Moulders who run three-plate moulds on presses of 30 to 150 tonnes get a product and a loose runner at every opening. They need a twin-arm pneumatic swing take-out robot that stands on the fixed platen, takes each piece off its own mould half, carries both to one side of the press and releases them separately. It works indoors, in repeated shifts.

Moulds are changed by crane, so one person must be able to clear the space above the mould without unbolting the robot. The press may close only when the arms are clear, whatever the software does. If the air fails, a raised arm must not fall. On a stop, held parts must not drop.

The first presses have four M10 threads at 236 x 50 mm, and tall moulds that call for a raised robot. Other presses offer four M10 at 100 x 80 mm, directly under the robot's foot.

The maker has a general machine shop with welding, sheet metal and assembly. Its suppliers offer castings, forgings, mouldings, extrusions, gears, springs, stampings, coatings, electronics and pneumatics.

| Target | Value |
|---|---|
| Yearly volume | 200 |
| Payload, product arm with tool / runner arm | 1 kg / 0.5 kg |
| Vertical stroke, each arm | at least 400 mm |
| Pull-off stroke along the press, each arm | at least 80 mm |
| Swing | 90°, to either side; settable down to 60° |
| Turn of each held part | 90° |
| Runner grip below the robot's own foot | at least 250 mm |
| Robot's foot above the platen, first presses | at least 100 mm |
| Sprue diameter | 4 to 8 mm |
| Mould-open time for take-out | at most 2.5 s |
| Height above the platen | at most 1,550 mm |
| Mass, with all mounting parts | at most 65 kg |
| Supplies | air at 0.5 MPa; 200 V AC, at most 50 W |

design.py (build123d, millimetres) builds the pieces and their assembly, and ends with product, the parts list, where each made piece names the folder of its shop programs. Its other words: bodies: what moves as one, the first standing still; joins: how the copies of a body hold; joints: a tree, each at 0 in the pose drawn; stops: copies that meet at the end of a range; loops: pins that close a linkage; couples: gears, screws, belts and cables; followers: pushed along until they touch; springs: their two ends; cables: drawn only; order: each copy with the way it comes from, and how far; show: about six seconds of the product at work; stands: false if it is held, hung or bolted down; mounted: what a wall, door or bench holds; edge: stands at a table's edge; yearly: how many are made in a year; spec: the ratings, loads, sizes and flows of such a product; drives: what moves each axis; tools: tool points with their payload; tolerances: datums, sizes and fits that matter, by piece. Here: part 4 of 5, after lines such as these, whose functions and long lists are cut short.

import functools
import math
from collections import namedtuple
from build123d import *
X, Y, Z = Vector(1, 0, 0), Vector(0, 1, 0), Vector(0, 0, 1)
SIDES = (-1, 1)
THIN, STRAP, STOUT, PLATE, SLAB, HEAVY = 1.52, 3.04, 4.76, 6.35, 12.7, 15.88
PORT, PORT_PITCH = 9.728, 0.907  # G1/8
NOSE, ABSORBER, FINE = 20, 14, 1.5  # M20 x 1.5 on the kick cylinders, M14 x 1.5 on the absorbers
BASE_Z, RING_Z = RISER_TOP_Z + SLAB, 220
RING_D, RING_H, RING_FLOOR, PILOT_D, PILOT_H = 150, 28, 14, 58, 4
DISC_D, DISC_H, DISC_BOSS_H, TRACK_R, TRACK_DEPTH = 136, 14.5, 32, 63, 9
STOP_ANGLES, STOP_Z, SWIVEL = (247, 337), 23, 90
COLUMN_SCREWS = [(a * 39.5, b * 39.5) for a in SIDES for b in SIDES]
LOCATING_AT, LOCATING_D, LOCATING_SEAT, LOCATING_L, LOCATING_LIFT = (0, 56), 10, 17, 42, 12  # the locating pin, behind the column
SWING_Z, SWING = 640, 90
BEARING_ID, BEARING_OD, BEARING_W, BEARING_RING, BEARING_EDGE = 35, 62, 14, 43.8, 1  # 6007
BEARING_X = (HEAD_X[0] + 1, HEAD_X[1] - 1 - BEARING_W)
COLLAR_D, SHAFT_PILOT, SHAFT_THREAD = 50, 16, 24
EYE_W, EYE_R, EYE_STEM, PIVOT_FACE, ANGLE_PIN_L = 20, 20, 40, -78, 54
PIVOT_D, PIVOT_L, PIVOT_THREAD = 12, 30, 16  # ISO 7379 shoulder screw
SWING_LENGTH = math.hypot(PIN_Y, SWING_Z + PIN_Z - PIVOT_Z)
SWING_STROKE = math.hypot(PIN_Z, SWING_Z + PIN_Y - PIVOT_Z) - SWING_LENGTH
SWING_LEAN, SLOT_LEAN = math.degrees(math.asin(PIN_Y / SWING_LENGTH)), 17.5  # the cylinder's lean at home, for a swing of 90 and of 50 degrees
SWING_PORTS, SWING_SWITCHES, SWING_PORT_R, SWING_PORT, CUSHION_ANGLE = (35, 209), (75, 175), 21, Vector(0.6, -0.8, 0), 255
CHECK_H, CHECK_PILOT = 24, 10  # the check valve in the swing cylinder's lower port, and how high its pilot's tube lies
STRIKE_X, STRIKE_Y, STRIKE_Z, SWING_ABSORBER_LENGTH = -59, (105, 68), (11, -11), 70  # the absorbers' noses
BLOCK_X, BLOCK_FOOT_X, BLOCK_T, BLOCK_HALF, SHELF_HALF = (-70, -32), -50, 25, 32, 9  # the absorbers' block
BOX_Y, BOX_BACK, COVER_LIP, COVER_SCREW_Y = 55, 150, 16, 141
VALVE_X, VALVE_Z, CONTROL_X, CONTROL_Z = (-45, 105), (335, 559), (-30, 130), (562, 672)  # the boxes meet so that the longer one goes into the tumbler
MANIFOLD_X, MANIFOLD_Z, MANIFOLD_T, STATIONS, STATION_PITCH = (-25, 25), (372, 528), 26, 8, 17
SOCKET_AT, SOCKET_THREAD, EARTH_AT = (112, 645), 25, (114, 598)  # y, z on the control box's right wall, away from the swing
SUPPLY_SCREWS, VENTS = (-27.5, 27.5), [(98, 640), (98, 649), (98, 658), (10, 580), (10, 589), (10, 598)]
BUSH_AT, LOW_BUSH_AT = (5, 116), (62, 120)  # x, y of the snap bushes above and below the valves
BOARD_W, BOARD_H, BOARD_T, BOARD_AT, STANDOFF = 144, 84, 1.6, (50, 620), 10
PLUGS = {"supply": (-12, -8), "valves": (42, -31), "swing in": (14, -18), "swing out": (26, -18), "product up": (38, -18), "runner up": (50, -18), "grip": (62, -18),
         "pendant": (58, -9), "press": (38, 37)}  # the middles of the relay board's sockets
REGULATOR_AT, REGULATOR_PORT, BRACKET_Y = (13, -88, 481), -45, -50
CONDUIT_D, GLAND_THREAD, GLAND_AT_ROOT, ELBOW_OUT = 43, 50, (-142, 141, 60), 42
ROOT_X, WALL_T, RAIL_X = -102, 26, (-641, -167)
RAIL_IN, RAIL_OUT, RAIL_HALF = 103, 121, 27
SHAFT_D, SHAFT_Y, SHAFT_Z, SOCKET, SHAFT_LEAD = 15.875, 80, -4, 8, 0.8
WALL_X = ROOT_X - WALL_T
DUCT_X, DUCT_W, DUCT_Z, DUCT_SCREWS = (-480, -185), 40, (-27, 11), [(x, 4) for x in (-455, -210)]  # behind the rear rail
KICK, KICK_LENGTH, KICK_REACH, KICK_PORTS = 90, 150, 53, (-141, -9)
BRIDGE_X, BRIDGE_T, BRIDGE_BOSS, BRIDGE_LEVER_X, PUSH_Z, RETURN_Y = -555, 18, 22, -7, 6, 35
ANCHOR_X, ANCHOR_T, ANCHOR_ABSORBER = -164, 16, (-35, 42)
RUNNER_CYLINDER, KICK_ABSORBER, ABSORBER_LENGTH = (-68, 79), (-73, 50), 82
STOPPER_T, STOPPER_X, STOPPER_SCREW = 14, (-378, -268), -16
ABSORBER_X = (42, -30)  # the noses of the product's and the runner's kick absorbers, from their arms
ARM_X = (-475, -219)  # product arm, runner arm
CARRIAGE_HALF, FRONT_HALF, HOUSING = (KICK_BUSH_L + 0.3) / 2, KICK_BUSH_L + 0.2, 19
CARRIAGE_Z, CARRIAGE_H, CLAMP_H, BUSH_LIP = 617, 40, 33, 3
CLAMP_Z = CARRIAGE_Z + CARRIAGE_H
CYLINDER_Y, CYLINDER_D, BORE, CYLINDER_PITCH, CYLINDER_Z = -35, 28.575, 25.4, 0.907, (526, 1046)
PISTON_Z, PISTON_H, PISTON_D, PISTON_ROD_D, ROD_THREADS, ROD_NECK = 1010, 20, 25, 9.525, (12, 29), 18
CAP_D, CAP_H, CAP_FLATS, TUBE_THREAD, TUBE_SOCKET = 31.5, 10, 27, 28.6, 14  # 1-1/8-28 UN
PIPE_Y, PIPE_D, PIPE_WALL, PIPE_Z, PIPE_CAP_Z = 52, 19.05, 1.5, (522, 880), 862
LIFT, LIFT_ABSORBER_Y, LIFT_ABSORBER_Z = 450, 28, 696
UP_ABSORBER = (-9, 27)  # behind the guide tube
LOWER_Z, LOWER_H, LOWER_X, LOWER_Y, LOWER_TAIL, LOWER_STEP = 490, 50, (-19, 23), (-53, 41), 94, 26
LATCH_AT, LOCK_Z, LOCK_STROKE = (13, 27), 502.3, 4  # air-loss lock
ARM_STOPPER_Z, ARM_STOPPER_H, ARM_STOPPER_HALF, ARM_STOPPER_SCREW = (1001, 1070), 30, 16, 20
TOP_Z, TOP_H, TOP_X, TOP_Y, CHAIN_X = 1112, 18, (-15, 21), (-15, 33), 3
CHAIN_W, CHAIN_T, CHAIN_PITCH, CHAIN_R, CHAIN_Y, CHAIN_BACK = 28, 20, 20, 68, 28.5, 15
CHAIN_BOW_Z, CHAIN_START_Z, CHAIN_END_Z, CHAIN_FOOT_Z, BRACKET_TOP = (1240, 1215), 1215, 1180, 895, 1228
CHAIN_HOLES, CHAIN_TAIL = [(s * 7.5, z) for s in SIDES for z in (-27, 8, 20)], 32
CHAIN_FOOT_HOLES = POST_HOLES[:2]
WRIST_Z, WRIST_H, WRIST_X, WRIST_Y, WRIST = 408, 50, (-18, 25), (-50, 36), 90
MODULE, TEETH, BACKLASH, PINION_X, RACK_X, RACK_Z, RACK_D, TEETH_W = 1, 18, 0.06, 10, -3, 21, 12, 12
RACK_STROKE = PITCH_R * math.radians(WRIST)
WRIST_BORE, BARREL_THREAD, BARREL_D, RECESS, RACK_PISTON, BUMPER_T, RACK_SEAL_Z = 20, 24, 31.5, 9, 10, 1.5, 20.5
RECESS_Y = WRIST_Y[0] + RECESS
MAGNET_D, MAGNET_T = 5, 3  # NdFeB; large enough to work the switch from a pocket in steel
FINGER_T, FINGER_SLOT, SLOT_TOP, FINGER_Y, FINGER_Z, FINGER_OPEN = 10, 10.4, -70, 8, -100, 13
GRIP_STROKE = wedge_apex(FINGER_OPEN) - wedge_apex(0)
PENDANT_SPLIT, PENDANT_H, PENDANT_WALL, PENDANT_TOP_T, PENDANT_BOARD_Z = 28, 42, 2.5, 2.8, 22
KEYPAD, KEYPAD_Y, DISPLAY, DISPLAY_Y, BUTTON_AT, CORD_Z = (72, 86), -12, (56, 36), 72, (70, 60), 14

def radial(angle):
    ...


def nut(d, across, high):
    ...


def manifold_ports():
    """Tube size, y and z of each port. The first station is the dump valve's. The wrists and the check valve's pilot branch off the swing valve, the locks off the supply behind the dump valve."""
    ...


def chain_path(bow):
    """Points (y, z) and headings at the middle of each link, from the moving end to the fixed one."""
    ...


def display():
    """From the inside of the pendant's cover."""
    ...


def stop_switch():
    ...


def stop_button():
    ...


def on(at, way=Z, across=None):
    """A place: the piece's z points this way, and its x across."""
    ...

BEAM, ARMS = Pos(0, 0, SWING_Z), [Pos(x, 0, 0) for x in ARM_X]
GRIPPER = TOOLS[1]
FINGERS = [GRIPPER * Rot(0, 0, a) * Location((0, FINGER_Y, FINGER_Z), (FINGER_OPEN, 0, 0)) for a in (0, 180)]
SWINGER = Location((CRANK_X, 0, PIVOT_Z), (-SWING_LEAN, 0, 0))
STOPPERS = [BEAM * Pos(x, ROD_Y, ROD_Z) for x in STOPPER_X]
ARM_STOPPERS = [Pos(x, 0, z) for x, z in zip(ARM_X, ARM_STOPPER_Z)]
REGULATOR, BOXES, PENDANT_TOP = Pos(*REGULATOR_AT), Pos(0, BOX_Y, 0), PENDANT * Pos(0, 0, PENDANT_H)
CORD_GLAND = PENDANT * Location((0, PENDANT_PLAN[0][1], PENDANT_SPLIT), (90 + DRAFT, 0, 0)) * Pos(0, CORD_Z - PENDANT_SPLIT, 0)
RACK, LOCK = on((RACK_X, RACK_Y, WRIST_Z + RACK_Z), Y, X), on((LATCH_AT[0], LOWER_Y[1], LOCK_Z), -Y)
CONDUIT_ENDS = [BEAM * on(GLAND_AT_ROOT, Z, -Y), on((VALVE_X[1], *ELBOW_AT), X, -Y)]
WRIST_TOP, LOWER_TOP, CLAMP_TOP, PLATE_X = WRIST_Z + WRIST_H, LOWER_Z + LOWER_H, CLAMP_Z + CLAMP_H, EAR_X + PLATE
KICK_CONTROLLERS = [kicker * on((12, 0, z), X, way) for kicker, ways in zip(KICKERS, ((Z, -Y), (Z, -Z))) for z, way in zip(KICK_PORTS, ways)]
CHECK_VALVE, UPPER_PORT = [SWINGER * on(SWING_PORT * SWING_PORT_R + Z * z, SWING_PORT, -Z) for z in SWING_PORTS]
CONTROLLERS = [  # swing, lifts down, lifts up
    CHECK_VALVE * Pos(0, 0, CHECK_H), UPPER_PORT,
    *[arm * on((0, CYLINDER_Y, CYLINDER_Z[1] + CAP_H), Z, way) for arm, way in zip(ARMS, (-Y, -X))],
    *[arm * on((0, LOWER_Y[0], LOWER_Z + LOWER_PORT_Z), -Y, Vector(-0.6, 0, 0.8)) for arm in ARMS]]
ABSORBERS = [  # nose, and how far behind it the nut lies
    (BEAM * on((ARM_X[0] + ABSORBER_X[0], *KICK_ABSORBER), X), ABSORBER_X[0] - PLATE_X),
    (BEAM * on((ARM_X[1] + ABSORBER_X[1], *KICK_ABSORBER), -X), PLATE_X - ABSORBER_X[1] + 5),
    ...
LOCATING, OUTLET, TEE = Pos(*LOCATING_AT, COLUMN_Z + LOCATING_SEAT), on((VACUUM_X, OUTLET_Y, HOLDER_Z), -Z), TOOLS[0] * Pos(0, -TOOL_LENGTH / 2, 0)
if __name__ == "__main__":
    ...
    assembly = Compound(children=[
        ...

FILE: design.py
        PENDANT_TOP * Pos(0, DISPLAY_Y, -PENDANT_TOP_T) * display(),  # Display-1
        PENDANT_TOP * Pos(*BUTTON_AT) * stop_switch(),  # Stop switch-1
        PENDANT_TOP * Pos(*BUTTON_AT) * stop_button(),  # Stop button-1
        PENDANT_TOP * on((*BUTTON_AT, -PENDANT_TOP_T), -Z) * nut(16, 19, 4),  # Stop switch nut-1
    ])


# ================================================================ product

ALUMINIUM, EXTRUSION, CASTING, STEEL, SHEET_STEEL = "aluminium 6061-T6", "aluminium 6063-T6", "aluminium A356", "mild steel S235", "steel DC01"
WHITE, OLIVE, BLACK, BRIGHT, ZINC = "#f1f0ea paint", "#67634a paint", "black plastic", "aluminium", "zinc steel"
COUNT, PIECES = {}, {}


def thread(male, d, pitch, start, end):
    return {"male": male, "d": d, "pitch": pitch, "from": list(start), "to": list(end)}


def along(male, d, pitch, start, end):
    return thread(male, d, pitch, (0, 0, start), (0, 0, end))


def made(name, count, material, finish, *threads, **more):
    COUNT[name] = count
    PIECES[name] = {"folder": name.lower().replace(" ", "_"), "material": material, "finish": finish, **({"threads": list(threads)} if threads else {}), **more}


def standard(name, count, size, **more):
    COUNT[name], PIECES[name] = count, {"bought": size, **more}


def unit(name, count, what, material, finish, grams, *threads, **more):
    standard(name, count, what, material=material, finish=finish, grams=grams, **({"threads": list(threads)} if threads else {}), **more)


def lock_nut(name, count, what, d, pitch, high, grams, material="steel", finish=ZINC):
    unit(name, count, what, material, finish, grams, along(False, d, pitch, 0, high))


for name, count in (("Adapter plate", 1), ("Riser foot", 1), ("Riser rib", 2), ("Riser web", 1), ("Riser top", 1)):
    made(name, count, STEEL, WHITE)
made("Base", 1, "cast iron", WHITE)
made("Swivel ring", 1, "steel C45", "nickel", *[thread(False, 6, 1, radial(a) * (RING_D / 2) + Z * STOP_Z, radial(a) * (DISC_D / 2) + Z * STOP_Z) for a in STOP_ANGLES])
made("Swivel disc", 1, "cast iron", "cast iron")
made("Swivel nut", 1, "steel C45", "blackened steel")
made("Locating pin", 1, "steel C45", "blackened steel")
for name in ("Column", "Root bracket", "Tip plate"):
    made(name, 1, CASTING, WHITE)
made("Swing shaft", 1, "steel C45", "blackened steel", along(True, SHAFT_THREAD, FINE, BEARING_X[1] - ROOT_X + BEARING_W + 3, BEARING_X[1] - ROOT_X + BEARING_W + 15))
made("Shaft nut", 1, "steel C45", "blackened steel", along(False, SHAFT_THREAD, FINE, 0, 15))
made("Angle pin", 1, "alloy steel 42CrMo4", "blackened steel", along(True, 10, 1.5, -ANGLE_PIN_L, 15 - ANGLE_PIN_L))
made("Kick shaft", 2, "hardened shaft steel", "chrome")
made("Stop rod", 1, "hardened shaft steel", "chrome")
made("Guide tube", 2, "hardened shaft steel", "chrome")
for name, count in (("Front rail", 1), ("Rear rail", 1)):
    made(name, count, EXTRUSION, "#eef0f2 anodised aluminium")
for name, count in (("Tool rail", 2), ("Hose pipe", 2)):
    made(name, count, EXTRUSION, BRIGHT)
for name, count in (("Kick stopper", 2), ("Carriage", 2), ("Product top block", 1), ("Runner top block", 1), ("Pipe holder", 1), ("Tool mount", 1), ("Gripper plug", 1)):
    made(name, count, ALUMINIUM, BRIGHT)
made("Rod end bracket", 1, ALUMINIUM, BRIGHT, along(False, 14, FINE, -EYE_STEM, 17 - EYE_STEM))
made("Cylinder bridge", 1, ALUMINIUM, BRIGHT, thread(False, ABSORBER, FINE, (0, RETURN_Y, 0), (BRIDGE_T, RETURN_Y, 0)))
made("Runner anchor", 1, ALUMINIUM, BRIGHT, thread(False, ABSORBER, FINE, (0, *ANCHOR_ABSORBER), (ANCHOR_T, *ANCHOR_ABSORBER)))
made("Arm clamp", 2, ALUMINIUM, BRIGHT, thread(False, ABSORBER, FINE, (0, LIFT_ABSORBER_Y, 0), (0, LIFT_ABSORBER_Y, CLAMP_H)))
made("Wrist piston", 2, ALUMINIUM, BRIGHT, along(False, 6, 1, -RACK_PISTON, 0))
made("Lower block", 2, ALUMINIUM, BRIGHT, thread(False, TUBE_THREAD, CYLINDER_PITCH, (0, CYLINDER_Y, LOWER_H), (0, CYLINDER_Y, LOWER_H - TUBE_SOCKET + 2)),
     thread(False, ABSORBER, FINE, (*UP_ABSORBER, 0), (*UP_ABSORBER, LOWER_H)))
made("Cylinder tube", 2, ALUMINIUM, BRIGHT, *[along(True, CYLINDER_D, CYLINDER_PITCH, end + 2 * way, end + (TUBE_SOCKET + 2) * way)
                                             for end, way in ((0, 1), (CYLINDER_Z[1] - CYLINDER_Z[0], -1))])
made("Cylinder cap", 2, ALUMINIUM, BRIGHT, along(False, TUBE_THREAD, CYLINDER_PITCH, -TUBE_SOCKET, -2))
made("Piston", 2, ALUMINIUM, BRIGHT)
made("Piston rod", 2, "steel C45", "chrome", along(True, 8, 1.25, ROD_NECK - 10, -ROD_THREADS[0]),
     along(True, 6, 1, PISTON_Z - WRIST_TOP + PISTON_H - 3, PISTON_Z - WRIST_TOP + ROD_THREADS[1]))
made("Arm stopper", 2, ALUMINIUM, "#232325 anodised aluminium")
made("Wrist block", 2, ALUMINIUM, BRIGHT, thread(False, 8, 1.25, (0, CYLINDER_Y, WRIST_H), (0, CYLINDER_Y, WRIST_H - 13)),
     thread(False, 6, 1, (*LATCH_AT, WRIST_H), (*LATCH_AT, WRIST_H - 11)), thread(False, BARREL_THREAD, 1, (RACK_X, WRIST_Y[0], RACK_Z), (RACK_X, RECESS_Y - 1.5, RACK_Z)))
made("Wrist barrel", 2, ALUMINIUM, BRIGHT, along(True, BARREL_THREAD, 1, -6, -1.6))
made("Latch post", 2, "alloy steel 42CrMo4", "blackened steel", along(True, 6, 1, -10, -2))
made("Wrist rack", 2, "alloy steel 42CrMo4", "steel", along(True, 6, 1, -9, -2))
made("Wrist pinion", 2, "alloy steel 42CrMo4", "steel")
for name in ("Rod bush", "Lower bush", "Upper bush", "Tail bush"):
    made(name, 2, "phosphor bronze", "bronze")
made("Vacuum pipe", 1, "stainless steel 304", "stainless steel")
made("Gripper body", 1, ALUMINIUM, "#2c2a2d anodised aluminium")
made("Gripper piston", 1, "alloy steel 42CrMo4", "steel")
made("Finger", 2, "alloy steel 42CrMo4", "nickel")
made("Roller", 2, "bearing steel 100Cr6", "steel")
made("Piston spring", 1, "spring steel", "steel")
made("Finger spring", 1, "spring steel", "steel")
for name in ("Product kick plate", "Runner kick plate"):
    made(name, 1, STEEL, ZINC, thread(False, ABSORBER, FINE, (0, *KICK_ABSORBER), (PLATE, *KICK_ABSORBER)))
made("Switch dog", 2, STEEL, ZINC)
for name, count, finish in (("Switch bracket", 2, OLIVE), ("Chain bracket", 2, OLIVE), ("Regulator bracket", 1, WHITE), ("Conduit bracket", 1, WHITE)):
    made(name, count, STEEL, finish)
made("Chain post", 2, "structural steel S355", "#3f3a28 paint")
for name in ("Valve housing", "Valve cover", "Control box", "Control cover", "Tube duct"):
    made(name, 1, SHEET_STEEL, WHITE)
for name in ("Pendant base", "Pendant cover"):
    made(name, 1, "ABS", "#5d5f60 plastic")
for name in ("Relay board", "Pendant board"):
    made(name, 1, "FR4", "green")
for name in ("Swing home stopper", "Swing out stopper"):
    made(name, 1, ALUMINIUM, "#232325 anodised aluminium")
made("Absorber block", 1, ALUMINIUM, BRIGHT, *[thread(False, ABSORBER, FINE, (STRIKE_X, y, -SHELF_HALF), (STRIKE_X, y, top)) for y, top in zip(STRIKE_Y, (SHELF_HALF, BLOCK_HALF))])

# The robot shakes at every stop: screws, studs and nuts in metal get medium thread lock, but for the settings, the covers and the earth studs. It also seals the holder's plug.
for name, count, size in (
        ("Foot washer", 8, "ISO7089 M10"), ("Foot bolt", 8, "ISO4017 M10x30"), ("Ring washer", 4, "ISO7089 M8"), ("Ring bolt", 4, "ISO4017 M8x25"),
        ("Swivel stop screw", 2, "ISO4026 M6x16"), ("Swivel stop nut", 2, "ISO4035 M6"), ("Lock washer", 1, "ISO7089 M16"), ("Lock screw", 1, "ISO4017 M16x50"),
        ("Column screw", 4, "ISO4762 M8x25"), ("Nut set screw", 1, "ISO4026 M5x10"),
        ("Shaft dowel", 2, "ISO2338 8x24"), ("Block dowel", 2, "ISO2338 8x24"), ("Swing stopper screw", 2, "ISO4762 M8x40"), ("Block screw", 2, "ISO4762 M8x40"),
        ("Rod end nut", 1, "ISO4035 M14x1.5"), ("Pin bearing outer", 2, "BEARING 6200"), ("Pin bearing inner", 2, "BEARING 6200"), ("Pin washer", 4, "ISO7089 M10"),
        ("Pin nut", 1, "ISO4032 M10"), ("Shaft screw", 4, "ISO4762 M8x30"), ("Root screw", 3, "ISO4762 M6x20"), ("Root rail screw", 4, "ISO4762 M5x35"),
        ("Tip rail screw", 4, "ISO4762 M5x25"), ("Tip screw", 2, "ISO4762 M6x16"), ("Kick rod nut", 2, "ISO4035 M8"), ("Conduit screw", 2, "ISO7380 M5x10"),
        ("Retaining screw", 12, "ISO7380 M4x8"), ("Clamp block screw", 8, "ISO4762 M5x30"), ("Height clamp screw", 4, "ISO4762 M5x30"),
        ("Height clamp washer", 4, "ISO7089 M5"), ("Ear screw", 8, "ISO4762 M5x16"), ("Piston nut", 2, "ISO7040 M6"), ("Piston rod nut", 2, "ISO4035 M8"),
        ("Pipe set screw", 2, "ISO4026 M6x12"), ("Switch bracket screw", 4, "ISO7380 M4x8"), ("Up switch screw", 4, "ISO7380 M3x20"),
        ("Cross pin", 2, "ISO2338 5x40"), ("Arm stopper screw", 1, "ISO4762 M6x30"), ("Top set screw", 2, "ISO4026 M6x20"),
        ("Chain bracket screw", 4, "ISO7380 M4x12"), ("Chain screw", 12, "ISO7380 M3x8"), ("Chain foot screw", 4, "ISO7380 M4x12"),
        ("Holder screw", 2, "ISO4762 M4x14"), ("Holder plug", 1, "ISO4026 M8x8"), ("Dog screw", 4, "ISO7380 M3x8"), ("Tee screw", 2, "ISO7380 M3x16"), ("Piston magnet", 2, f"MAGNET {MAGNET_D}x{MAGNET_T}"),
        ("Rack piston seal", 2, "ORING 16.5x2"), ("Rack seal", 2, "ORING 9.5x1.5"), ("Tool clamp screw", 2, "ISO4762 M5x20"), ("Tool screw", 4, "ISO4762 M5x16"),
        ("Gripper seal", 1, "ORING 16.5x2"), ("Roller pin", 2, "ISO2338 3x10"), ("Finger pin", 2, "ISO2338 4x24"), ("Grip switch screw", 2, "ISO7380 M3x12"),
        ("Bracket screw", 2, "ISO7380 M6x10"), ("Box screw", 7, "ISO7380 M6x10"), ("Clinch nut", 8, "CLINCH M4"), ("Cover screw", 8, "ISO7380 M4x6"),
        ("Manifold nut", 4, "CLINCH M4"), ("Manifold screw", 4, "ISO4762 M4x30"), ("Standoff", 4, "STANDOFF M3x10"), ("Board screw", 4, "ISO7380 M3x6"), ("Supply screw", 2, "ISO7380 M3x6"),
        ("Duct screw", 2, "ISO7380 M4x6"), ("Earth stud", 2, "ISO7380 M4x10"), ("Earth nut", 4, "ISO4032 M4"), ("Cord gland", 2, "GLAND M12"),
        ("Pendant screw", 4, "TAPPING 2.9x9.5"), ("Pendant board screw", 4, "TAPPING 2.9x9.5")):
    standard(name, count, size)

RATCHET, SWING_UNIT, KICK_UNIT = "ratchet lever, 24 mm socket", "air cylinder, 40 mm bore x 105, air cushions, two reed switches 24 V", "air cylinder, 20 mm bore x 90"
LOCK_UNIT, FILTER = "pin cylinder, 10 mm bore, spring extended", "filter-regulator G1/4 with gauge, 0.05 to 0.85 MPa"
VALVES = "valve manifold 24 V, coils of 0.55 W: a 3/2 soft-start dump valve, a 5/3 closed-centre solenoid valve and six 5/2, with vacuum ejector and PNP switch"
STOP, SWING_BEARING = "emergency stop switch 16 mm, latching, 2 NC, 24 V 3 A", "deep groove ball bearing 6007-2RS, 35 x 62 x 14"
unit("Ratchet lever", 1, RATCHET, "steel", "chrome", 330)
unit("Lever grip", 1, RATCHET, "PVC", BLACK, 30)
unit("Swing bearing outer", 2, SWING_BEARING, "bearing steel", "steel", 108)
unit("Swing bearing inner", 2, SWING_BEARING, "bearing steel", "steel", 47)
unit("Swing cylinder", 1, SWING_UNIT, "aluminium", "#e4e4e2 aluminium", 560,
     *[thread(False, PORT, PORT_PITCH, SWING_PORT * SWING_PORT_R + Z * z, SWING_PORT * (SWING_PORT_R - 9) + Z * z) for z in SWING_PORTS])
unit("Swing rod", 1, SWING_UNIT, "steel", "chrome", 330, along(True, 14, FINE, SWING_LENGTH - EYE_STEM - 10, SWING_LENGTH - EYE_STEM + 15))
unit("Swing switch", 2, SWING_UNIT, "PA6", "#8d8f92 plastic", 15)
# The pivot screw gets retaining compound in its seat, and is tightened to 8 N m.
unit("Pivot screw", 1, f"shoulder screw ISO 7379 {PIVOT_D} x {PIVOT_L}, M10, thread lock", "steel", "blackened steel", 54, along(True, 10, 1.5, -PIVOT_L, -PIVOT_L - PIVOT_THREAD))
unit("Stopper lever", 2, "adjustable clamp lever M6 x 16", "zinc", "black paint", 45, along(True, 6, 1, 0, -16))
for name, length in (("Bridge lever", 20), ("Anchor lever", 30)):
    unit(name, 1, f"adjustable clamp lever M6 x {length}, brass tip", "zinc", "black paint", 46, along(True, 6, 1, 0, -length))
unit("Arm stopper lever", 1, "adjustable clamp lever M6 x 30", "zinc", "black paint", 48, along(True, 6, 1, 0, -30))
unit("Kick cylinder", 2, KICK_UNIT, "stainless steel", "stainless steel", 150, along(True, NOSE, FINE, 0, 16), *[thread(False, PORT, PORT_PITCH, (12, 0, z), (4.6, 0, z)) for z in KICK_PORTS])
unit("Kick rod", 2, KICK_UNIT, "steel", "chrome", 80, along(True, 8, 1.25, KICK_REACH - 18, KICK_REACH))
unit("Shock absorber", len(ABSORBERS), "hydraulic shock absorber M14 x 1.5 with integral stop sleeve, 15 mm stroke, 20 J", "steel", "nickel", 70,
     along(True, ABSORBER, FINE, 0, -ABSORBER_LENGTH))
unit("Swing absorber", 2, "adjustable hydraulic shock absorber M14 x 1.5 for slow, swinging loads, with integral stop sleeve, 12 mm stroke, 20 J", "steel", "nickel", 60,
     along(True, ABSORBER, FINE, 0, -SWING_ABSORBER_LENGTH))
unit("Striker", 2, "hardened and ground rest button 12 x 3, press-in shank 6 x 12", "tool steel", "blackened steel", 5)
unit("Piston seal", 2, "pneumatic double-lip piston seal, 1 inch bore, greased for life", "rubber NBR", "black rubber", 0.7)
unit("Wear band", 2, "split wear band 6 x 1.5, 1 inch bore", "PTFE", "#6b5a45 plastic", 1.4, flexible=True)
unit("Rod seal", 2, "pneumatic U-cup lip seal 3/8 x 9/16 inch", "rubber NBR", "black rubber", 0.3)
unit("Rod wiper", 2, "rod wiper 3/8 inch", "rubber NBR", "black rubber", 0.2)
unit("Gripper lip seal", 1, "pneumatic U-cup lip seal 14 x 20", "rubber NBR", "black rubber", 0.4)
unit("Wrist bumper", 4, "grooved urethane cylinder bumper 12 x 18 x 1.5, 90 Shore A", "TPU", "#d9c27a plastic", 0.3)
unit("Kick bushing", 6, "linear ball bushing LMB10UU", "bearing steel", "steel", 76)
unit("Lift bushing", 4, "linear ball bushing LMB12UU", "bearing steel", "steel", 95)

unit("Retaining washer", 12, "large washer 4.3 x 13 x 1", "steel", ZINC, 1)
unit("Conduit elbow", 2, "conduit fitting M50, elbow", "PA6", BLACK, 130, along(True, GLAND_THREAD, FINE, 0, -12))
unit("Pipe cap", 2, "push-on conduit bush, 19 mm", "TPE", "#e3dc62 plastic", 5)
unit("Lock cylinder", 2, LOCK_UNIT, "brass", "nickel", 22, along(True, 10, 1, 0, 7))
unit("Lock pin", 2, LOCK_UNIT, "stainless steel", "stainless steel", 6)
unit("Up switch", 2, "inductive proximity switch 24 V, PNP 200 mA, 5 mm", "ABS", "#f0a020 plastic", 25)
# The grip switch sees the piston's magnet. It is set to be made only where a sprue of 3 to 10 mm stops the piston: open jaws, empty jaws and a broken lead all read as a miss.
unit("Grip switch", 1, "magnetic cylinder switch 24 V, PNP, flat, with slots", "ABS", "#4a4a4c plastic", 10)
for name, bow in zip(("Product chain", "Runner chain"), CHAIN_BOW_Z):
    what, far = f"cable chain 28 x 20, R{CHAIN_R}, {len(list(chain_path(bow)))} links, with steel end pieces", CHAIN_Y + 2 * CHAIN_R
    unit(name, 1, what, "PA6", "#2f2f31 plastic", 150,  # its fixed end piece is steel, and is drawn as one with the links
         *[thread(False, 4, 0.7, (CARRIAGE_HALF - CHAIN_X, far, CHAIN_FOOT_Z + v), (CHAIN_W / 2 - 4, far, CHAIN_FOOT_Z + v)) for v in CHAIN_FOOT_HOLES])
    unit(f"{name} end", 1, what, "steel", "blackened steel", 50,
         *[thread(False, 3, 0.5, (u, CHAIN_BACK, CHAIN_END_Z + v), (u, CHAIN_BACK + 3.3, CHAIN_END_Z + v)) for u, v in CHAIN_HOLES])
unit("Edge bush", 2, "push-in nylon bush, 1/2 inch", "PA6", BLACK, 1)
unit("Pipe union", 1, "push-in reducing union, 8 to 6 mm", "PBT", "#d9d9d4 plastic", 5)
unit("Earth washer", 2, "serrated lock washer DIN 6798 A 4.3", "spring steel", ZINC, 0.2)
unit("Earth lug", 2, "ring terminal M4", "copper", "tin", 0.4)
unit("Vacuum fitting", 1, "push-in fitting G1/8, 6 mm", "PBT", BLACK, 8, along(True, PORT, PORT_PITCH, 0, -6.5))
unit("Suction tee", 1, "push-in branch block 6 mm, one way to two", "PBT", BLACK, 8)
unit("Gripper elbow", 1, "swivel push-in elbow M5, 4 mm", "brass", "nickel", 4, along(True, 5, 0.8, 0, -4))
unit("Check valve", 1, "pilot-operated check valve G1/8, male to female, 4 mm pilot, with hand vent", "brass", "nickel", 45,
     along(True, PORT, PORT_PITCH, 0, -6.5), along(False, PORT, PORT_PITCH, CHECK_H, CHECK_H - 8))
unit("Wrist speed controller", 4, "swivel speed controller M5, 4 mm, meter-out, for low flows", "brass", "nickel", 7, along(True, 5, 0.8, 0, -4))
for stem, swivel, count, tube in (("Speed controller", "Controller swivel", 6, 8), ("Kick speed controller", "Kick controller swivel", 4, 4)):
    unit(stem, count, f"speed controller G1/8, {tube} mm, meter-out", "brass", "nickel", 14, along(True, PORT, PORT_PITCH, 0, -6.5))
    unit(swivel, count, f"speed controller G1/8, {tube} mm, meter-out", "PBT", BLACK, 5)
unit("Regulator", 1, FILTER, "aluminium", "#efeee4 paint", 330, along(True, 42, FINE, 0, 16),
     *[thread(False, 13.157, 1.337, (s * 28, 0, REGULATOR_PORT), (s * 16, 0, REGULATOR_PORT)) for s in SIDES])
unit("Regulator knob", 1, FILTER, "acetal", "#d8cf9a plastic", 25)
unit("Filter bowl", 1, FILTER, "PC", "#d5dccb plastic", 90)
unit("Gauge", 1, FILTER, "PC", "#f6f3dc plastic", 20)
unit("Inlet elbow", 1, "swivel hose elbow G1/4, 11 mm", "brass", "brass", 60, along(True, 13.157, 1.337, 0, -10))
unit("Outlet fitting", 1, "push-in fitting G1/4, 10 mm", "PBT", BLACK, 18, along(True, 13.157, 1.337, 0, -10))
unit("Manifold", 1, VALVES, "aluminium", BRIGHT, 380)
unit("Valve", STATIONS - 1, VALVES, "aluminium", "#c9cbcd paint", 85)
unit("Dump valve", 1, VALVES, "aluminium", "#c9cbcd paint", 85)
unit("Silencer", 1, "bulkhead exhaust silencer G1/4", "PP", "#c4bd6e plastic", 12, along(True, 13.157, 1.337, 0, -12))
unit("Bulkhead union", 1, "push-in bulkhead union M16, 10 mm", "PBT", BLACK, 20, along(True, 16, 1, 0, -14))
unit("Snap bush", 2, "nylon snap bush 25 mm", "PA6", BLACK, 3)
unit("Power supply", 1, "enclosed power supply 200 V AC to 24 V 1.1 A, 26 W, fused", "aluminium", BRIGHT, 200, *[thread(False, 3, 0.5, (u, 0, 0), (u, 0, 6)) for u in SUPPLY_SCREWS])
unit("Power switch", 1, "two-pole snap-in rocker switch 19 x 13, 250 V 6 A", "PA6", BLACK, 6)
unit("Fuse holder", 2, "panel fuse holder with fuse 5 x 20, T 1 A 250 V", "bakelite", BLACK, 10, along(True, 12, 1, 0, -10))
unit("Press socket", 1, "keyed circular socket M25, 16 poles, 250 V 5 A", "zinc", "nickel", 45, along(True, SOCKET_THREAD, 1, 0, -14))
unit("Keypad", 1, "self-adhesive membrane keypad, 4 x 5", "PET", "#b7c8e2 plastic", 8)
unit("Display", 1, "LCD module 5 V, I2C", "glass", "#7f8a85 plastic", 18)
unit("Stop switch", 1, STOP, "PA6", "#e8c824 plastic", 14, along(True, 16, 1, 0, -12))
unit("Stop button", 1, STOP, "PA6", "#e23a1e plastic", 6)
lock_nut("Nose nut", 1, "cylinder mounting nut M20 x 1.5", NOSE, FINE, 7, 15)
lock_nut("Absorber nut", len(ABSORBERS), "absorber lock nut M14 x 1.5", ABSORBER, FINE, 5, 5)
lock_nut("Swing absorber nut", 2, "absorber lock nut M14 x 1.5", ABSORBER, FINE, 5, 5)
lock_nut("Conduit nut", 2, "gland lock nut M50", GLAND_THREAD, FINE, 6, 8, "PA6", BLACK)
lock_nut("Panel nut", 1, "regulator panel nut M42 x 1.5", 42, FINE, 11, 12, "acetal", "#d8cf9a plastic")
lock_nut("Silencer nut", 1, "lock nut G1/4", 13.157, 1.337, 4, 4)
lock_nut("Union nut", 1, "lock nut M16 x 1", 16, 1, 4, 4)
lock_nut("Socket nut", 1, "lock nut M25 x 1", SOCKET_THREAD, 1, 4, 9)
lock_nut("Fuse holder nut", 2, "lock nut M12 x 1", 12, 1, 4, 1, "PA6", BLACK)
lock_nut("Gland nut", 2, "gland lock nut M12", 12, FINE, 4, 1, "PA6", BLACK)
lock_nut("Stop switch nut", 1, "switch lock nut M16 x 1", 16, 1, 4, 1, "PA6", BLACK)


def some(name, *numbers):
    return [f"{name}-{n}" for n in numbers]


def every(*names):
    return [f"{name}-{n + 1}" for name in names for n in range(COUNT[name])]


def own(k, *names):
    """Arm k's half of these pieces' copies; 0 is the product arm."""
    return [f"{name}-{k * COUNT[name] // 2 + n + 1}" for name in names for n in range(COUNT[name] // 2)]


def controllers(*numbers):
    return some("Speed controller", *numbers) + some("Controller swivel", *numbers)


def kick_controllers(*numbers):
    return some("Kick speed controller", *numbers) + some("Kick controller swivel", *numbers)


def absorbers(*numbers):
    return some("Shock absorber", *numbers) + some("Absorber nut", *numbers)


ROLES = ("product", "runner")
BODIES = {
    "base": every("Adapter plate"),
    "column": every("Swivel disc", "Swivel nut", "Lock washer", "Lock screw", "Ratchet lever", "Lever grip", "Column", "Column screw", "Swing bearing outer", "Pivot screw",
                    "Absorber block", "Block dowel", "Block screw", "Swing absorber", "Swing absorber nut",
                    "Regulator bracket", "Bracket screw", "Regulator", "Regulator knob", "Filter bowl", "Gauge", "Panel nut", "Inlet elbow", "Outlet fitting", "Valve housing",
                    "Control box", "Box screw", "Valve cover", "Control cover", "Clinch nut", "Cover screw", "Manifold", "Valve", "Dump valve", "Manifold screw", "Silencer", "Silencer nut",
                    "Bulkhead union", "Union nut", "Snap bush", "Standoff", "Relay board", "Board screw", "Power supply", "Supply screw", "Press socket", "Socket nut",
                    "Manifold nut", "Power switch", "Fuse holder", "Fuse holder nut", "Earth stud", "Earth washer", "Earth nut", "Earth lug") + ["Conduit elbow-2", "Conduit nut-2", "Cord gland-1", "Gland nut-1"],
    "locating pin": every("Locating pin"),
    "swing cylinder": every("Swing cylinder", "Swing switch", "Check valve") + controllers(1, 2),
    "swing rod": every("Swing rod", "Rod end bracket", "Rod end nut", "Pin bearing outer"),
    "beam": every("Swing bearing inner", "Swing shaft", "Shaft nut", "Nut set screw", "Root bracket", "Shaft screw", "Kick shaft", "Stop rod", "Root screw", "Front rail",
                  "Shaft dowel", "Swing home stopper", "Swing out stopper", "Swing stopper screw", "Striker",
                  "Rear rail", "Root rail screw", "Tip plate", "Tip rail screw", "Tip screw", "Conduit bracket", "Conduit screw", "Tube duct", "Duct screw")
    + ["Conduit elbow-1", "Conduit nut-1"],
    "angle pin": every("Pin bearing inner", "Angle pin", "Pin washer", "Pin nut"),
    "product anchor": ["Cylinder bridge-1", "Bridge lever-1", "Kick cylinder-1", *kick_controllers(1, 2), *absorbers(5)],
    "runner anchor": ["Runner anchor-1", "Anchor lever-1", "Kick rod-2", "Kick rod nut-2", *absorbers(6)],
    "gripper piston": every("Gripper piston", "Gripper lip seal", "Piston magnet"),
    **{f"{side} finger": own(k, "Finger", "Roller", "Roller pin") for k, side in enumerate(("rear", "front"))}}
for k, role in enumerate(ROLES):
    washers, screws = own(k, "Retaining washer"), own(k, "Retaining screw")
    BODIES[f"{role} carriage"] = (own(k, "Carriage", "Kick bushing", "Arm clamp", "Clamp block screw", "Chain post", "Chain foot screw", "Ear screw", "Height clamp screw", "Height clamp washer")
                                  + own(k, "Lift bushing")[:1] + washers[:4] + screws[:4] + absorbers(k + 1, k + 3)
                                  + every(f"{role.title()} kick plate", f"{role.title()} chain")
                                  + (["Kick rod-1", "Kick rod nut-1"], ["Kick cylinder-2", "Nose nut-1", *kick_controllers(3, 4)])[k])
    BODIES[f"{role} kick stop"] = own(k, "Kick stopper", "Stopper lever")
    BODIES[f"{role} cylinder"] = (own(k, "Lower block", "Cylinder tube", "Cylinder cap", "Rod bush", "Rod seal", "Rod wiper", "Hose pipe", "Pipe cap", "Pipe set screw",
                                      "Lock cylinder", "Switch bracket", "Switch bracket screw", "Up switch", "Up switch screw")
                                  + own(k, "Lift bushing")[1:] + [washers[4], screws[4]] + controllers(k + 3, k + 5) + absorbers(k + 7))
    BODIES[f"{role} lock pin"] = own(k, "Lock pin")
    BODIES[f"{role} arm"] = (own(k, "Piston rod", "Piston", "Piston seal", "Wear band", "Piston nut", "Piston rod nut", "Guide tube", "Cross pin", "Top set screw",
                                 "Chain bracket", "Chain bracket screw", "Latch post", "Switch dog", "Dog screw", "Wrist block", "Wrist barrel", "Lower bush", "Upper bush",
                                 "Tail bush", "Wrist speed controller", "Edge bush", "Chain screw")
                             + [washers[5], screws[5]] + every(f"{role.title()} top block", f"{role.title()} chain end")
                             + (every("Vacuum pipe", "Pipe union", "Pipe holder", "Holder screw", "Holder plug", "Vacuum fitting"), [])[k])
    BODIES[f"{role} lift stop"] = own(k, "Arm stopper") + every(("Arm stopper screw", "Arm stopper lever")[k])
    BODIES[f"{role} rack"] = own(k, "Wrist rack", "Wrist piston", "Rack piston seal", "Rack seal", "Wrist bumper")
    BODIES[f"{role} hand"] = own(k, "Wrist pinion", "Tool rail", "Tool clamp screw", "Tool screw") + (
        every("Tool mount", "Suction tee", "Tee screw"),
        every("Gripper body", "Gripper plug", "Gripper seal", "Piston spring", "Finger pin", "Finger spring", "Gripper elbow", "Grip switch", "Grip switch screw"))[k]

JOINS = [
    # MIG fillets of 6 mm: all along the ribs' inner sides and across their ends; on the outer sides only the 50 mm between the bolts, so that the washers lie on bare plate.
    *[[plate, upright, "weld"] for plate in ("Riser foot-1", "Riser top-1") for upright in every("Riser rib")],
    *[["Riser web-1", other, "weld"] for other in every("Riser rib")],
    ["Ratchet lever-1", "Lock screw-1", "rests"],  # a sprung ball in the socket also holds it on the screw's head
    *[[b, "Column-1", "press"] for b in every("Swing bearing outer")], *[[b, "Rod end bracket-1", "press"] for b in every("Pin bearing outer")],
    *[[pin, "Swing shaft-1", "press"] for pin in every("Shaft dowel")], *[[pin, "Absorber block-1", "press"] for pin in every("Block dowel")],
    # The swing stoppers' screws are tightened to 28 N m, on a dry collar.
    *[join for k, stopper in enumerate(every("Swing home stopper", "Swing out stopper")) for join in ([stopper, "Swing shaft-1", "clamp"], [f"Striker-{k + 1}", stopper, "press"])],
    *[[n, ("Valve housing-1", "Control box-1")[k // 4], "press"] for k, n in enumerate(every("Clinch nut"))],
    *[[n, "Valve housing-1", "press"] for n in every("Manifold nut")],
    *[[s, "Control box-1", "press"] for s in every("Standoff")], ["Snap bush-1", "Control box-1", "snap"], ["Snap bush-2", "Valve housing-1", "snap"],
    ["Pipe union-1", "Vacuum pipe-1", "press"],  # it is pushed on by hand, and its toothed collet grips the pipe
    ["Power switch-1", "Control cover-1", "snap"],
    ["Vacuum pipe-1", "Pipe holder-1", "glue"], ["Keypad-1", "Pendant cover-1", "glue"], ["Display-1", "Pendant cover-1", "glue"],
    *[[pin, "Gripper body-1", "press"] for pin in every("Finger pin")], *[[magnet, "Gripper piston-1", "glue"] for magnet in every("Piston magnet")],
    *[[bumper, f"Wrist piston-{n // 2 + 1}", "glue"] for n, bumper in enumerate(every("Wrist bumper"))],
    *[[*own(k, a, b), how] for k in (0, 1) for a, b, how in (
        ("Edge bush", "Guide tube", "press"), ("Rod bush", "Lower block", "press"), ("Pipe cap", "Hose pipe", "press"), ("Cross pin", "Wrist block", "press"),
        ("Guide tube", "Wrist block", "press"), ("Cross pin", "Guide tube", "press"), ("Tool rail", "Wrist pinion", "clamp"),
        ("Lower bush", "Wrist block", "press"), ("Upper bush", "Wrist block", "press"), ("Tail bush", "Wrist block", "press"), ("Roller pin", "Finger", "press"))]]


def joint(name, kind, parent, child, at, axis, limits=None, **more):
    return {"name": name, "type": kind, "on": parent, "moves": child, "at": list(at), "axis": list(axis), **({"range": list(limits)} if limits else {}), **more}


KICK_SET = (STOPPER_X[0] - ARM_X[0] - ABSORBER_X[0], STOPPER_X[1] + STOPPER_T - ARM_X[1] - ABSORBER_X[1])  # the strokes to which the stops are set
LIFT_SET, LIFT_FREE = [z - LIFT_ABSORBER_Z for z in ARM_STOPPER_Z], [TOP_Z - ARM_STOPPER_H - z for z in ARM_STOPPER_Z]  # as set, and what the stoppers can still add
BETWEEN_STOPS, TOP_STROKE = STOPPER_X[1] - STOPPER_X[0] - STOPPER_T, TOP_Z - ARM_STOPPER_H - LIFT_ABSORBER_Z
# The height setting moves the top of the stroke, to clear the mould; the cylinder's whole 450 needs it 64 up.
JOINTS = [
    joint("locating pin", "slide", "column", "locating pin", LOCATING.position, Z, (0, LOCATING_LIFT), lifts_off=True, holds_by="hand"),
    joint("swivel", "hinge", "base", "column", (0, 0, RING_Z), Z, (-SWIVEL, 0), after={"locating pin": LOCATING_LIFT}, holds_by=["Swivel disc-1", "Swivel ring-1"]),
    # The pin is moved with the beam at home. Then each swing stopper is turned on the collar until it lies on its absorber, with the piston short of its cap.
    # The swing's range is that of the pin as it is set. With the pin at an end of its slot it is 50 degrees, and in the slot's front half it goes to the other side
    joint("swing", "hinge", "column", "beam", (0, 0, SWING_Z), X, (0, SWING), after={"angle setting": 0}),
    joint("angle setting", "hinge", "beam", "angle pin", SWINGER.position, X, (SWING_LEAN - SLOT_LEAN, SWING_LEAN + SLOT_LEAN), after={"swing": 0},
          holds_by=["Pin washer-4", "Root bracket-1"]),
    joint("cylinder pivot", "hinge", "column", "swing cylinder", SWINGER.position, X),
    joint("swing stroke", "slide", "swing cylinder", "swing rod", SWINGER.position, SWINGER.z_axis.direction, (0, SWING_STROKE))]
# The swing's torque changes with the crank: at 0.5 MPa it is 23 N m at home, where the arms hang, and 45 half way. Its rating is that at 90 degrees, under the full load
COUPLES, DRIVES = [], [{"joint": "swing", "by": ["Swing cylinder-1", "Swing rod-1"], "rated": 37, "peak": 45, "speed": 130}]
POSITIONS = ((RAIL_X[0] - BRIDGE_X + BRIDGE_BOSS, KICK_SET[0] + BETWEEN_STOPS), (KICK_SET[1] - BETWEEN_STOPS, WALL_X - ANCHOR_X - ANCHOR_T))  # of the arms along the beam
for k, (role, x, way) in enumerate(zip(ROLES, ARM_X, (1, -1))):
    free = LIFT_FREE[k]
    JOINTS += [
        joint(f"{role} kick setting", "slide", "beam", f"{role} kick stop", STOPPERS[k].position, X, sorted((-KICK_SET[k], way * BETWEEN_STOPS)),
              holds_by=own(k, "Kick stopper") + ["Stop rod-1"]),
        joint(f"{role} position", "slide", "beam", f"{role} anchor", (x, 0, SWING_Z + SHAFT_Z), X, POSITIONS[k], after={f"{role} kick setting": way * BETWEEN_STOPS},
              holds_by=[("Bridge lever-1", "Anchor lever-1")[k], f"Kick shaft-{2 - k}"]),
        joint(f"{role} kick", "slide", f"{role} anchor", f"{role} carriage", (x, 0, SWING_Z + SHAFT_Z), X, sorted((0, way * KICK)), after={f"{role} kick setting": way * KICK - KICK_SET[k]}),
        joint(f"{role} height", "slide", f"{role} carriage", f"{role} cylinder", (x, CYLINDER_Y, CLAMP_Z), Z, (CLAMP_TOP - PIPE_CAP_Z, LIFT_ABSORBER_Z - ABSORBER_LENGTH - LOWER_TOP),
              holds_by=own(k, "Arm clamp", "Cylinder tube")),
        joint(f"{role} lock", "slide", f"{role} cylinder", f"{role} lock pin", (ARMS[k] * LOCK).position, Y, (0, LOCK_STROKE), holds_by="load"),  # the supply air draws it in
        joint(f"{role} lift", "slide", f"{role} cylinder", f"{role} arm", (x, 0, LOWER_Z), -Z, (0, LIFT),
              after={f"{role} lock": LOCK_STROKE, f"{role} lift setting": free, f"{role} height": LIFT - TOP_STROKE}),
        joint(f"{role} lift setting", "slide", f"{role} arm", f"{role} lift stop", ARM_STOPPERS[k].position, Z, (-LIFT_SET[k], free), holds_by=own(k, "Arm stopper", "Guide tube")),
        joint(f"{role} wrist", "hinge", f"{role} arm", f"{role} hand", (x + PINION_X, 0, WRIST_Z), Z, (0, WRIST)),
        joint(f"{role} rack stroke", "slide", f"{role} arm", f"{role} rack", (ARMS[k] * RACK).position, -Y, (0, RACK_STROKE))]
    COUPLES.append({"follows": f"{role} wrist", "drive": f"{role} rack stroke", "ratio": WRIST / RACK_STROKE, "between": own(k, "Wrist pinion", "Wrist rack")})
    DRIVES += [  # rated at 0.5 MPa, peak at 0.6 MPa
        {"joint": f"{role} kick", "by": own(k, "Kick cylinder", "Kick rod"), "rated": 132, "peak": 157, "speed": 400},
        {"joint": f"{role} lift", "by": own(k, "Cylinder tube", "Piston"), "rated": 218, "peak": 261, "speed": 1500},
        {"joint": f"{role} rack stroke", "by": own(k, "Wrist barrel", "Wrist piston"), "rated": 100, "peak": 120, "speed": 28}]  # 0.9 N m, throttled to 180 degrees a second at the wrist
JOINTS += [joint("grip", "slide", "runner hand", "gripper piston", GRIPPER.position, -Z, (0, GRIP_STROKE)),
           *[joint(f"{side} finger pivot", "hinge", "runner hand", f"{side} finger", finger.position, finger.x_axis.direction, (-FINGER_OPEN, 0))
             for side, finger in zip(("rear", "front"), FINGERS)]]
DRIVES.append({"joint": "grip", "by": ["Gripper body-1", "Gripper piston-1"], "rated": 131, "peak": 163, "speed": 170})  # less the return spring's 25 N


def put(copies, way=Z, travel=40):
    return {"put": [copies] if isinstance(copies, str) else copies, "from": list(way), "travel": travel}


def group(name, *steps):
    return {"group": name, "steps": list(steps)}


def seal(copy):
    """A seal is stretched or folded into its groove."""
    return put(copy, Z, 30)


def fit_absorber(n, tail, nut_side):
    return [put(f"Shock absorber-{n}", tail, 85), put(f"Absorber nut-{n}", nut_side, 70)]


def carriage_steps(k):
    name, bushings, washers, screws = ROLES[k].title(), own(k, "Kick bushing"), own(k, "Retaining washer"), own(k, "Retaining screw")
    steps = [put(own(k, "Carriage")), put(bushings[:1], -X, 45), put(bushings[1:], X, 45),
             put(washers[0:4:2], -X), put(screws[0:4:2], -X), put(washers[1:4:2], X), put(screws[1:4:2], X),
             put(own(k, "Lift bushing")[:1], Z, 45), put(own(k, "Arm clamp")), put(own(k, "Clamp block screw"), Z, 50), *fit_absorber(k + 3, Z, Z),
             put(f"{name} kick plate-1", X), put(own(k, "Chain post"), X), put(own(k, "Ear screw"), X),
             put(own(k, "Height clamp washer"), -X), put(own(k, "Height clamp screw"), -X), *fit_absorber(k + 1, -X, X)]
    if k:
        steps += [put(own(k, "Kick cylinder", "Kick rod"), -X, 60), put("Nose nut-1", X, 60), put("Kick rod nut-2", X)]
    return group(f"{ROLES[k]} carriage", *steps)


def arm_steps(k):
    role, mine = ROLES[k], functools.partial(own, k)
    tool = [put("Tool mount-1")] if k == 0 else [
        put("Gripper body-1"),
        *[step for n, way in ((1, Y), (2, -Y)) for step in (
            group(f"finger {n}", put(f"Finger-{n}"), put(f"Roller-{n}", way), put(f"Roller pin-{n}", X)),
            *([put("Finger spring-1", -Y)] if n == 2 else []), put(f"@finger {n}", way), put(f"Finger pin-{n}", X))],
        put("Piston spring-1", Z, 70),
        group("wedge", put("Gripper piston-1"), seal("Gripper lip seal-1"), put("Piston magnet-1", -Y), put("Piston magnet-2", Y)), put("@wedge", Z, 90),
        group("plug", put("Gripper plug-1"), seal("Gripper seal-1")), put("@plug"), put("Grip switch-1", -Y), put(every("Grip switch screw"), -Y), put("Gripper elbow-1", -Y)]
    vacuum = [] if k else [put("Pipe holder-1", X), put(every("Holder screw"), X), put("Holder plug-1", Y), put("Vacuum fitting-1", -Z), put("Vacuum pipe-1")]
    tee = [] if k else [put("Suction tee-1", -Y), put(every("Tee screw"), -Y)]
    return [
        group(f"{role} arm",
              put(mine("Lower block")), group(f"{role} rod bush", put(mine("Rod bush")), seal(mine("Rod seal")), put(mine("Rod wiper"), -Z, 30)), put(f"@{role} rod bush", Z, 55),
              put(mine("Lift bushing")[1:], -Z, 45), put(mine("Retaining washer")[4], -Z), put(mine("Retaining screw")[4], -Z), *fit_absorber(k + 7, Z, -Z),
              put(mine("Cylinder tube")),
              group(f"{role} piston", put(mine("Piston rod")), put(mine("Piston")), put(mine("Piston nut")), seal(mine("Piston seal")), put(mine("Wear band"), -Z, 30)),
              put(f"@{role} piston", Z, 605), put(mine("Piston rod nut"), -Z),
              put(mine("Hose pipe")), put(mine("Pipe set screw"), X),
              group(f"{role} wrist",
                    put(mine("Wrist block")), put(mine("Upper bush"), -Z), put(mine("Tail bush"), Y),
                    group(f"{role} rack", put(mine("Wrist rack")), put(mine("Rack seal"), -Y), put(mine("Wrist bumper")[:1], -Y), put(mine("Wrist piston"), -Y),
                          put(mine("Wrist bumper")[1:], -Y), put(mine("Rack piston seal"), -Y)), put(f"@{role} rack", -Y, 90),
                    put(mine("Wrist pinion"), -Z), put(mine("Lower bush"), -Z, 50), put(mine("Retaining washer")[5], -Z), put(mine("Retaining screw")[5], -Z),
                    put(mine("Wrist barrel"), -Y), put(mine("Wrist speed controller")[:1], -Y), put(mine("Wrist speed controller")[1:]),
                    put(mine("Latch post")), put(mine("Switch dog")), put(mine("Dog screw")), put(mine("Guide tube")), put(mine("Cross pin"), X, 45), *vacuum),
              put(f"@{role} wrist", -Z, 660), put(mine("Lock cylinder", "Lock pin"), Y),
              put(mine("Switch bracket"), -Y), put(mine("Switch bracket screw"), -Y), put(mine("Up switch"), -Y), put(mine("Up switch screw"), -Y),
              group(f"{role} tool", *tool, put(mine("Tool rail")), put(mine("Tool screw")), *tee), put(f"@{role} tool", -Z), put(mine("Tool clamp screw"), X)),
        put(f"@{role} arm", -Z, 540), put(mine("Cylinder cap", "Pipe cap")), put(mine("Arm stopper"), Z, 150), put(every(("Arm stopper screw", "Arm stopper lever")[k]), X),
        put(f"{role.title()} top block-1"), put(mine("Top set screw"), Y), put(mine("Edge bush")), put(mine("Chain bracket")), put(mine("Chain bracket screw"), Z, 15),
        put(every(f"{role.title()} chain", f"{role.title()} chain end"), Z, 60), put(mine("Chain screw"), -Y), put(mine("Chain foot screw"), X)]


def box_steps(box, first):
    return [put(box), put(some("Clinch nut", first, first + 1), X, 10), put(some("Clinch nut", first + 2, first + 3), -X, 10)]


ORDER = [
    put("Adapter plate-1"),
    group("riser", put("Riser foot-1"), put("Riser web-1"), put(every("Riser rib")), put("Riser top-1")), put("@riser"),
    put(every("Foot washer")[:4], Z, 10), put(every("Foot bolt")[:4], Z, 32), put("Base-1"), put(every("Foot washer")[4:], Z, 10), put(every("Foot bolt")[4:], Z, 32),
    group("swivel", put("Swivel ring-1"), put("Swivel disc-1"), put("Swivel nut-1", -Z), put("Lock washer-1"), put("Lock screw-1", Z, 55),
          *[put(f"Swivel stop {what}-{n + 1}", radial(a), 20) for n, a in enumerate(STOP_ANGLES) for what in ("screw", "nut")]),
    put("@swivel"), put(every("Ring washer"), -Z, 10), put(every("Ring bolt"), -Z, 27),
    group("column", put("Column-1"), *[put(own(k, "Swing bearing outer", "Swing bearing inner"), s * X) for k, s in enumerate(SIDES)]),
    put("@column"), *[{"put": [f"Column screw-{n + 1}"], "path": [[0, 0, 36], [x, 2 * y, 0]]} for n, (x, y) in enumerate(COLUMN_SCREWS)],
    {"put": every("Ratchet lever", "Lever grip"), "path": [[0, 0, 9], [100, 0, 0]]}, put("Locating pin-1", Z, 50),
    group("absorber block", put("Absorber block-1"), put(every("Block dowel"), -Y, 20)), put("@absorber block", Y, 70), put(every("Block screw"), Y, 45),
    group("swing shaft", put("Swing shaft-1"), put(every("Shaft dowel"), -X, 20),
          *[step for n, end, toward in ((2, "out", Y), (1, "home", -Z)) for step in (
              group(f"{end} stopper", put(f"Swing {end} stopper-1"), put(f"Striker-{n}", toward, 15)), put(f"@{end} stopper", -X, 60), put(f"Swing stopper screw-{n}", Z, 45))]),
    put("@swing shaft", -X, 150), put("Shaft nut-1", X), put("Nut set screw-1"),
    group("root", put("Root bracket-1"), *[put(washer, X) for washer in some("Pin washer", 3, 2, 1)],
          group("rod end", put("Rod end bracket-1"), *[put(own(k, "Pin bearing outer", "Pin bearing inner"), X) for k in (0, 1)]),
          put("@rod end", X), put("Angle pin-1", X, 60), put("Pin washer-4", -X, 16), put("Pin nut-1", -X, 14),
          group("swing cylinder", put(every("Swing cylinder", "Swing rod", "Swing switch")), put("Rod end nut-1", SWINGER.z_axis.direction)),
          put("@swing cylinder", -SWINGER.z_axis.direction),
          put(every("Kick shaft", "Stop rod"), -X), put(every("Root screw"), X, 30), put("Front rail-1", -Y), put("Rear rail-1", Y), put(every("Root rail screw"), X, 82),
          group("conduit bracket", put("Conduit bracket-1"), put("Conduit elbow-1"), put("Conduit nut-1", -Z, 15)), put("@conduit bracket", Z, 60), put(every("Conduit screw"), X, 12)),
    put("@root", -X), put(every("Shaft screw", "Pivot screw"), -X),
    group("anchor", put("Runner anchor-1"), *fit_absorber(6, X, X)), put("@anchor", -X, 540),
    carriage_steps(1), put("@runner carriage", -X, 500), put("Kick stopper-2", -X, 400), put("Kick stopper-1", -X, 300), carriage_steps(0), put("@product carriage", -X, 230),
    group("bridge", put("Cylinder bridge-1"), *fit_absorber(5, X, X), put(own(0, "Kick cylinder", "Kick rod"), -X, 60), put("Kick rod nut-1", X)), put("@bridge", -X, 160),
    put("Tip plate-1", -X, 70), put(every("Tip rail screw", "Tip screw"), -X),
    put(every("Stopper lever", "Bridge lever"), Z, 20), put("Anchor lever-1", -Z, 20),
    *arm_steps(1), *arm_steps(0), put("Pipe union-1", Z, 12),
    put("Check valve-1", CHECK_VALVE.z_axis.direction, 10),
    *[put(controllers(n + 1), place.z_axis.direction, 10) for n, place in enumerate(CONTROLLERS)],
    *[put(kick_controllers(n + 1), Z, 10) for n in range(len(KICK_CONTROLLERS))], put("Tube duct-1", Y), put(every("Duct screw"), Y),
    group("control box", *box_steps("Control box-1", 5), put(every("Standoff"), -Y, 12)),
    put("@control box", Y), put(every("Box screw")[4:], Y, 100), {"put": ["Relay board-1"], "from": [0, 1, 0], "travel": 95}, put(every("Board screw"), Y, 90),
    put("Earth stud-1", X, 20), put("Earth washer-1", -X, 10), put("Earth nut-1", -X, 20), put("Earth lug-1", -X, 10), put("Earth nut-2", -X, 10),
    put("Cord gland-1", -X, 20), put("Gland nut-1", X, 20), put("Press socket-1", X, 20), put("Socket nut-1", -X, 20),
    *[put(f"Swing absorber{what}-{n}", tail, 55) for n, tail in ((1, -Z), (2, Z)) for what in ("", " nut")],
    group("valve housing", *box_steps("Valve housing-1", 1), put(every("Manifold nut"), -Y, 10), put(every("Manifold", "Valve", "Dump valve"), Y, 100), put(every("Manifold screw"), Y, 100),
          put("Conduit elbow-2", X), put("Conduit nut-2", -X, 15),
          put("Silencer-1", X), put("Silencer nut-1", -X, 15), put("Bulkhead union-1", X), put("Union nut-1", -X, 15)),
    put("@valve housing", Y), put(every("Box screw")[:4], Y, 100), put(every("Snap bush"), Z, 12), put("Valve cover-1", Y),

    group("control cover", put("Control cover-1"), put(["Power switch-1", *every("Fuse holder"), "Earth stud-2"], Y), put("Earth washer-2", -Y, 10),
          put([*every("Fuse holder nut"), "Earth nut-3", "Power supply-1"], -Y),
          put("Earth lug-2", -Y, 10), put("Earth nut-4", -Y, 10), put(every("Supply screw"), Y)),
    put("@control cover", Y),
    put(some("Cover screw", 1, 2, 5, 6), -X, 10), put(some("Cover screw", 3, 4, 7, 8), X, 10),
    put("Regulator bracket-1", -Y), put(every("Bracket screw"), -Y),
    group("regulator", put(every("Regulator", "Regulator knob", "Gauge")), put("Inlet elbow-1", -X), put("Outlet fitting-1", X)),
    {"put": ["@regulator"], "path": [[0, 0, -63], [0, -100, 0]]}, put("Panel nut-1", Z, 62), {"put": ["Filter bowl-1"], "path": [[0, 0, -10], [0, -80, 0]]},
    group("pendant", put("Pendant base-1"), put("Cord gland-2", CORD_GLAND.z_axis.direction), put("Gland nut-2", -CORD_GLAND.z_axis.direction, 10), put("Pendant board-1"),
          put(every("Pendant board screw")),
          group("pendant cover", put("Pendant cover-1"), put("Keypad-1"), put("Display-1", -Z), put(every("Stop switch", "Stop button")), put("Stop switch nut-1", -Z)),
          put("@pendant cover"), put(every("Pendant screw"), -Z)),
    put("@pendant")]

# ================================================================ tubes and cables

TUBE, CLEAR_TUBE, WIRE, WRAP = "#6f9fae plastic", "#c3d2c0 plastic", "black rubber", "#1c1c1e plastic"


def route(body, *points, at=Pos()):
    """A cable's stops on one body; a point may be followed by the direction there."""
    return [[body, (at * Pos(*p[:3])).position, (at * Pos(p[3])).position - at.position if p[3:] else None] for p in points]


def aimed(stops):
    """A stop without a direction takes the mean of the ways in and out."""
    ways = [(b[1] - a[1]).normalized() for a, b in zip(stops, stops[1:])]
    return [[body, point, (way or before + after).normalized()] for (body, point, way), before, after in zip(stops, ways[:1] + ways, ways + ways[-1:])]


def lane(stops, u, v, side=Y):
    """The same way, shifted within its bundle; u starts along side, and follows the bundle without twist."""
    stops, shifted = aimed(stops), []
    before = stops[0][2]
    side = (side - before * before.dot(side)).normalized()
    for body, point, way in stops:
        side, before = side - (before + way) * (way.dot(side) / (1 + way.dot(before))), way
        shifted.append([body, point + side * u + way.cross(side) * v, way])
    return shifted


def backward(stops):
    return [[body, point, way and -way] for body, point, way in reversed(stops)]


def cable(d, finish, *routes):
    stops = aimed([stop for part in routes for stop in part])
    return {"d": d, "finish": finish, "through": [[body, [round(v, 1) for v in point], [round(v, 2) for v in way]] for body, point, way in stops]}


def tie(body, place, r):
    """A cable tie, drawn as a cable"""
    return cable(2.5, WRAP, route(body, *[(*(radial(a) * r), radial(a + 90)) for a in range(0, 361, 90)], at=place))


def into(body, fitting, reach, high):
    """The end of a tube in an elbow or a speed controller."""
    return route(body, (reach + 2, 0, high, -X), (reach - 4, 0, high, -X), at=fitting)


def from_port(name, n=0):
    _, y, z = manifold_ports()[name][n]
    return route("column", (MANIFOLD_X[1] - 4, BOX_Y + THIN + y, z, X), (MANIFOLD_X[1] + 14, BOX_Y + THIN + y, z, X))


def from_plug(name, aside=0):
    u, v = PLUGS[name]
    return route("column", (BOARD_AT[0] - u + aside, BOX_Y + STANDOFF + BOARD_T + 6, BOARD_AT[1] + v, Y))


def through_bush(u, v):
    return route("column", (BUSH_AT[0] + u, BUSH_AT[1] + v, CONTROL_Z[0] + 6, -Z), (BUSH_AT[0] + u, BUSH_AT[1] + v, CONTROL_Z[0] - 10, -Z))


def in_elbow(body, place):
    return route(body, (0, 0, -14, Z), (0, 0, ELBOW_OUT - 30, Z), (30, 0, ELBOW_OUT, X), at=place)


CONDUIT = (route("column", (48, 0, ELBOW_OUT, X), at=CONDUIT_ENDS[1]) + route("column", (118, -62, 470), (56, -132, 540, Vector(-0.48, -0.42, 0.77)))
           + route("beam", (-77, -58, 793, Vector(-0.35, 0.8, 0.45)), (-120, 15, 795)) + route("beam", (48, 0, ELBOW_OUT, -X), at=CONDUIT_ENDS[0]))
DUCT_AT = (RAIL_OUT + DUCT_W / 2, SWING_Z + DUCT_Z[0] + 18)
TRUNK = (in_elbow("column", CONDUIT_ENDS[1]) + CONDUIT + backward(in_elbow("beam", CONDUIT_ENDS[0]))
         + route("beam", (GLAND_AT_ROOT[0] - 50, *DUCT_AT, -X), (-290, *DUCT_AT, -X)))
LOOPS = [route("beam", (-490, *DUCT_AT, -X)) + route("product carriage", (-576, 183, 754, Z), (-535, 187, 828, Vector(0.8, -0.1, 0.6))),
         route("beam", (-335, DUCT_AT[0], DUCT_AT[1] + 8, Vector(-1, 0, 0.3))) + route("runner carriage", (-392, 188, 700, Vector(0.1, 0.4, 1)), (-340, 208, 756), (-278, 198, 785, Vector(0.8, -0.3, 0.5)))]
LOOP_LANES = {"down": (4.1, 0), "up": (-4.1, 0), "lock": (-6, 6), "switch": (-9.6, 2.5), "wrist 1": (0, 5), "wrist 2": (4.5, 6.2), "kick 1": (0, -5), "kick 2": (-4.5, -6.2),
              "tool": (7.5, -6.5), "grip switch": (9.8, 2.5)}
DOWN_TUBES = [[(-15, 140, 841), (-30, 72, 840), (-72, 22, 815), (-92, -3, 771), (-72, -28, 735), (-34, -44, 726)],
              [(-22, 140, 815), (-26, 78, 798), (-43, 25, 762), (-32, -20, 744)]]
RISING_TUBES = [[(-2, -54, 755), (19, -70, 815), (35, -92, 920), (28, -102, 1015)], [(-12, -50, 789), (-22, -58, 850), (-58, -68, 920), (-82, -50, 1005)]]
WRAP_X, WRAP_TOP = (30, 46), (1002, 972)
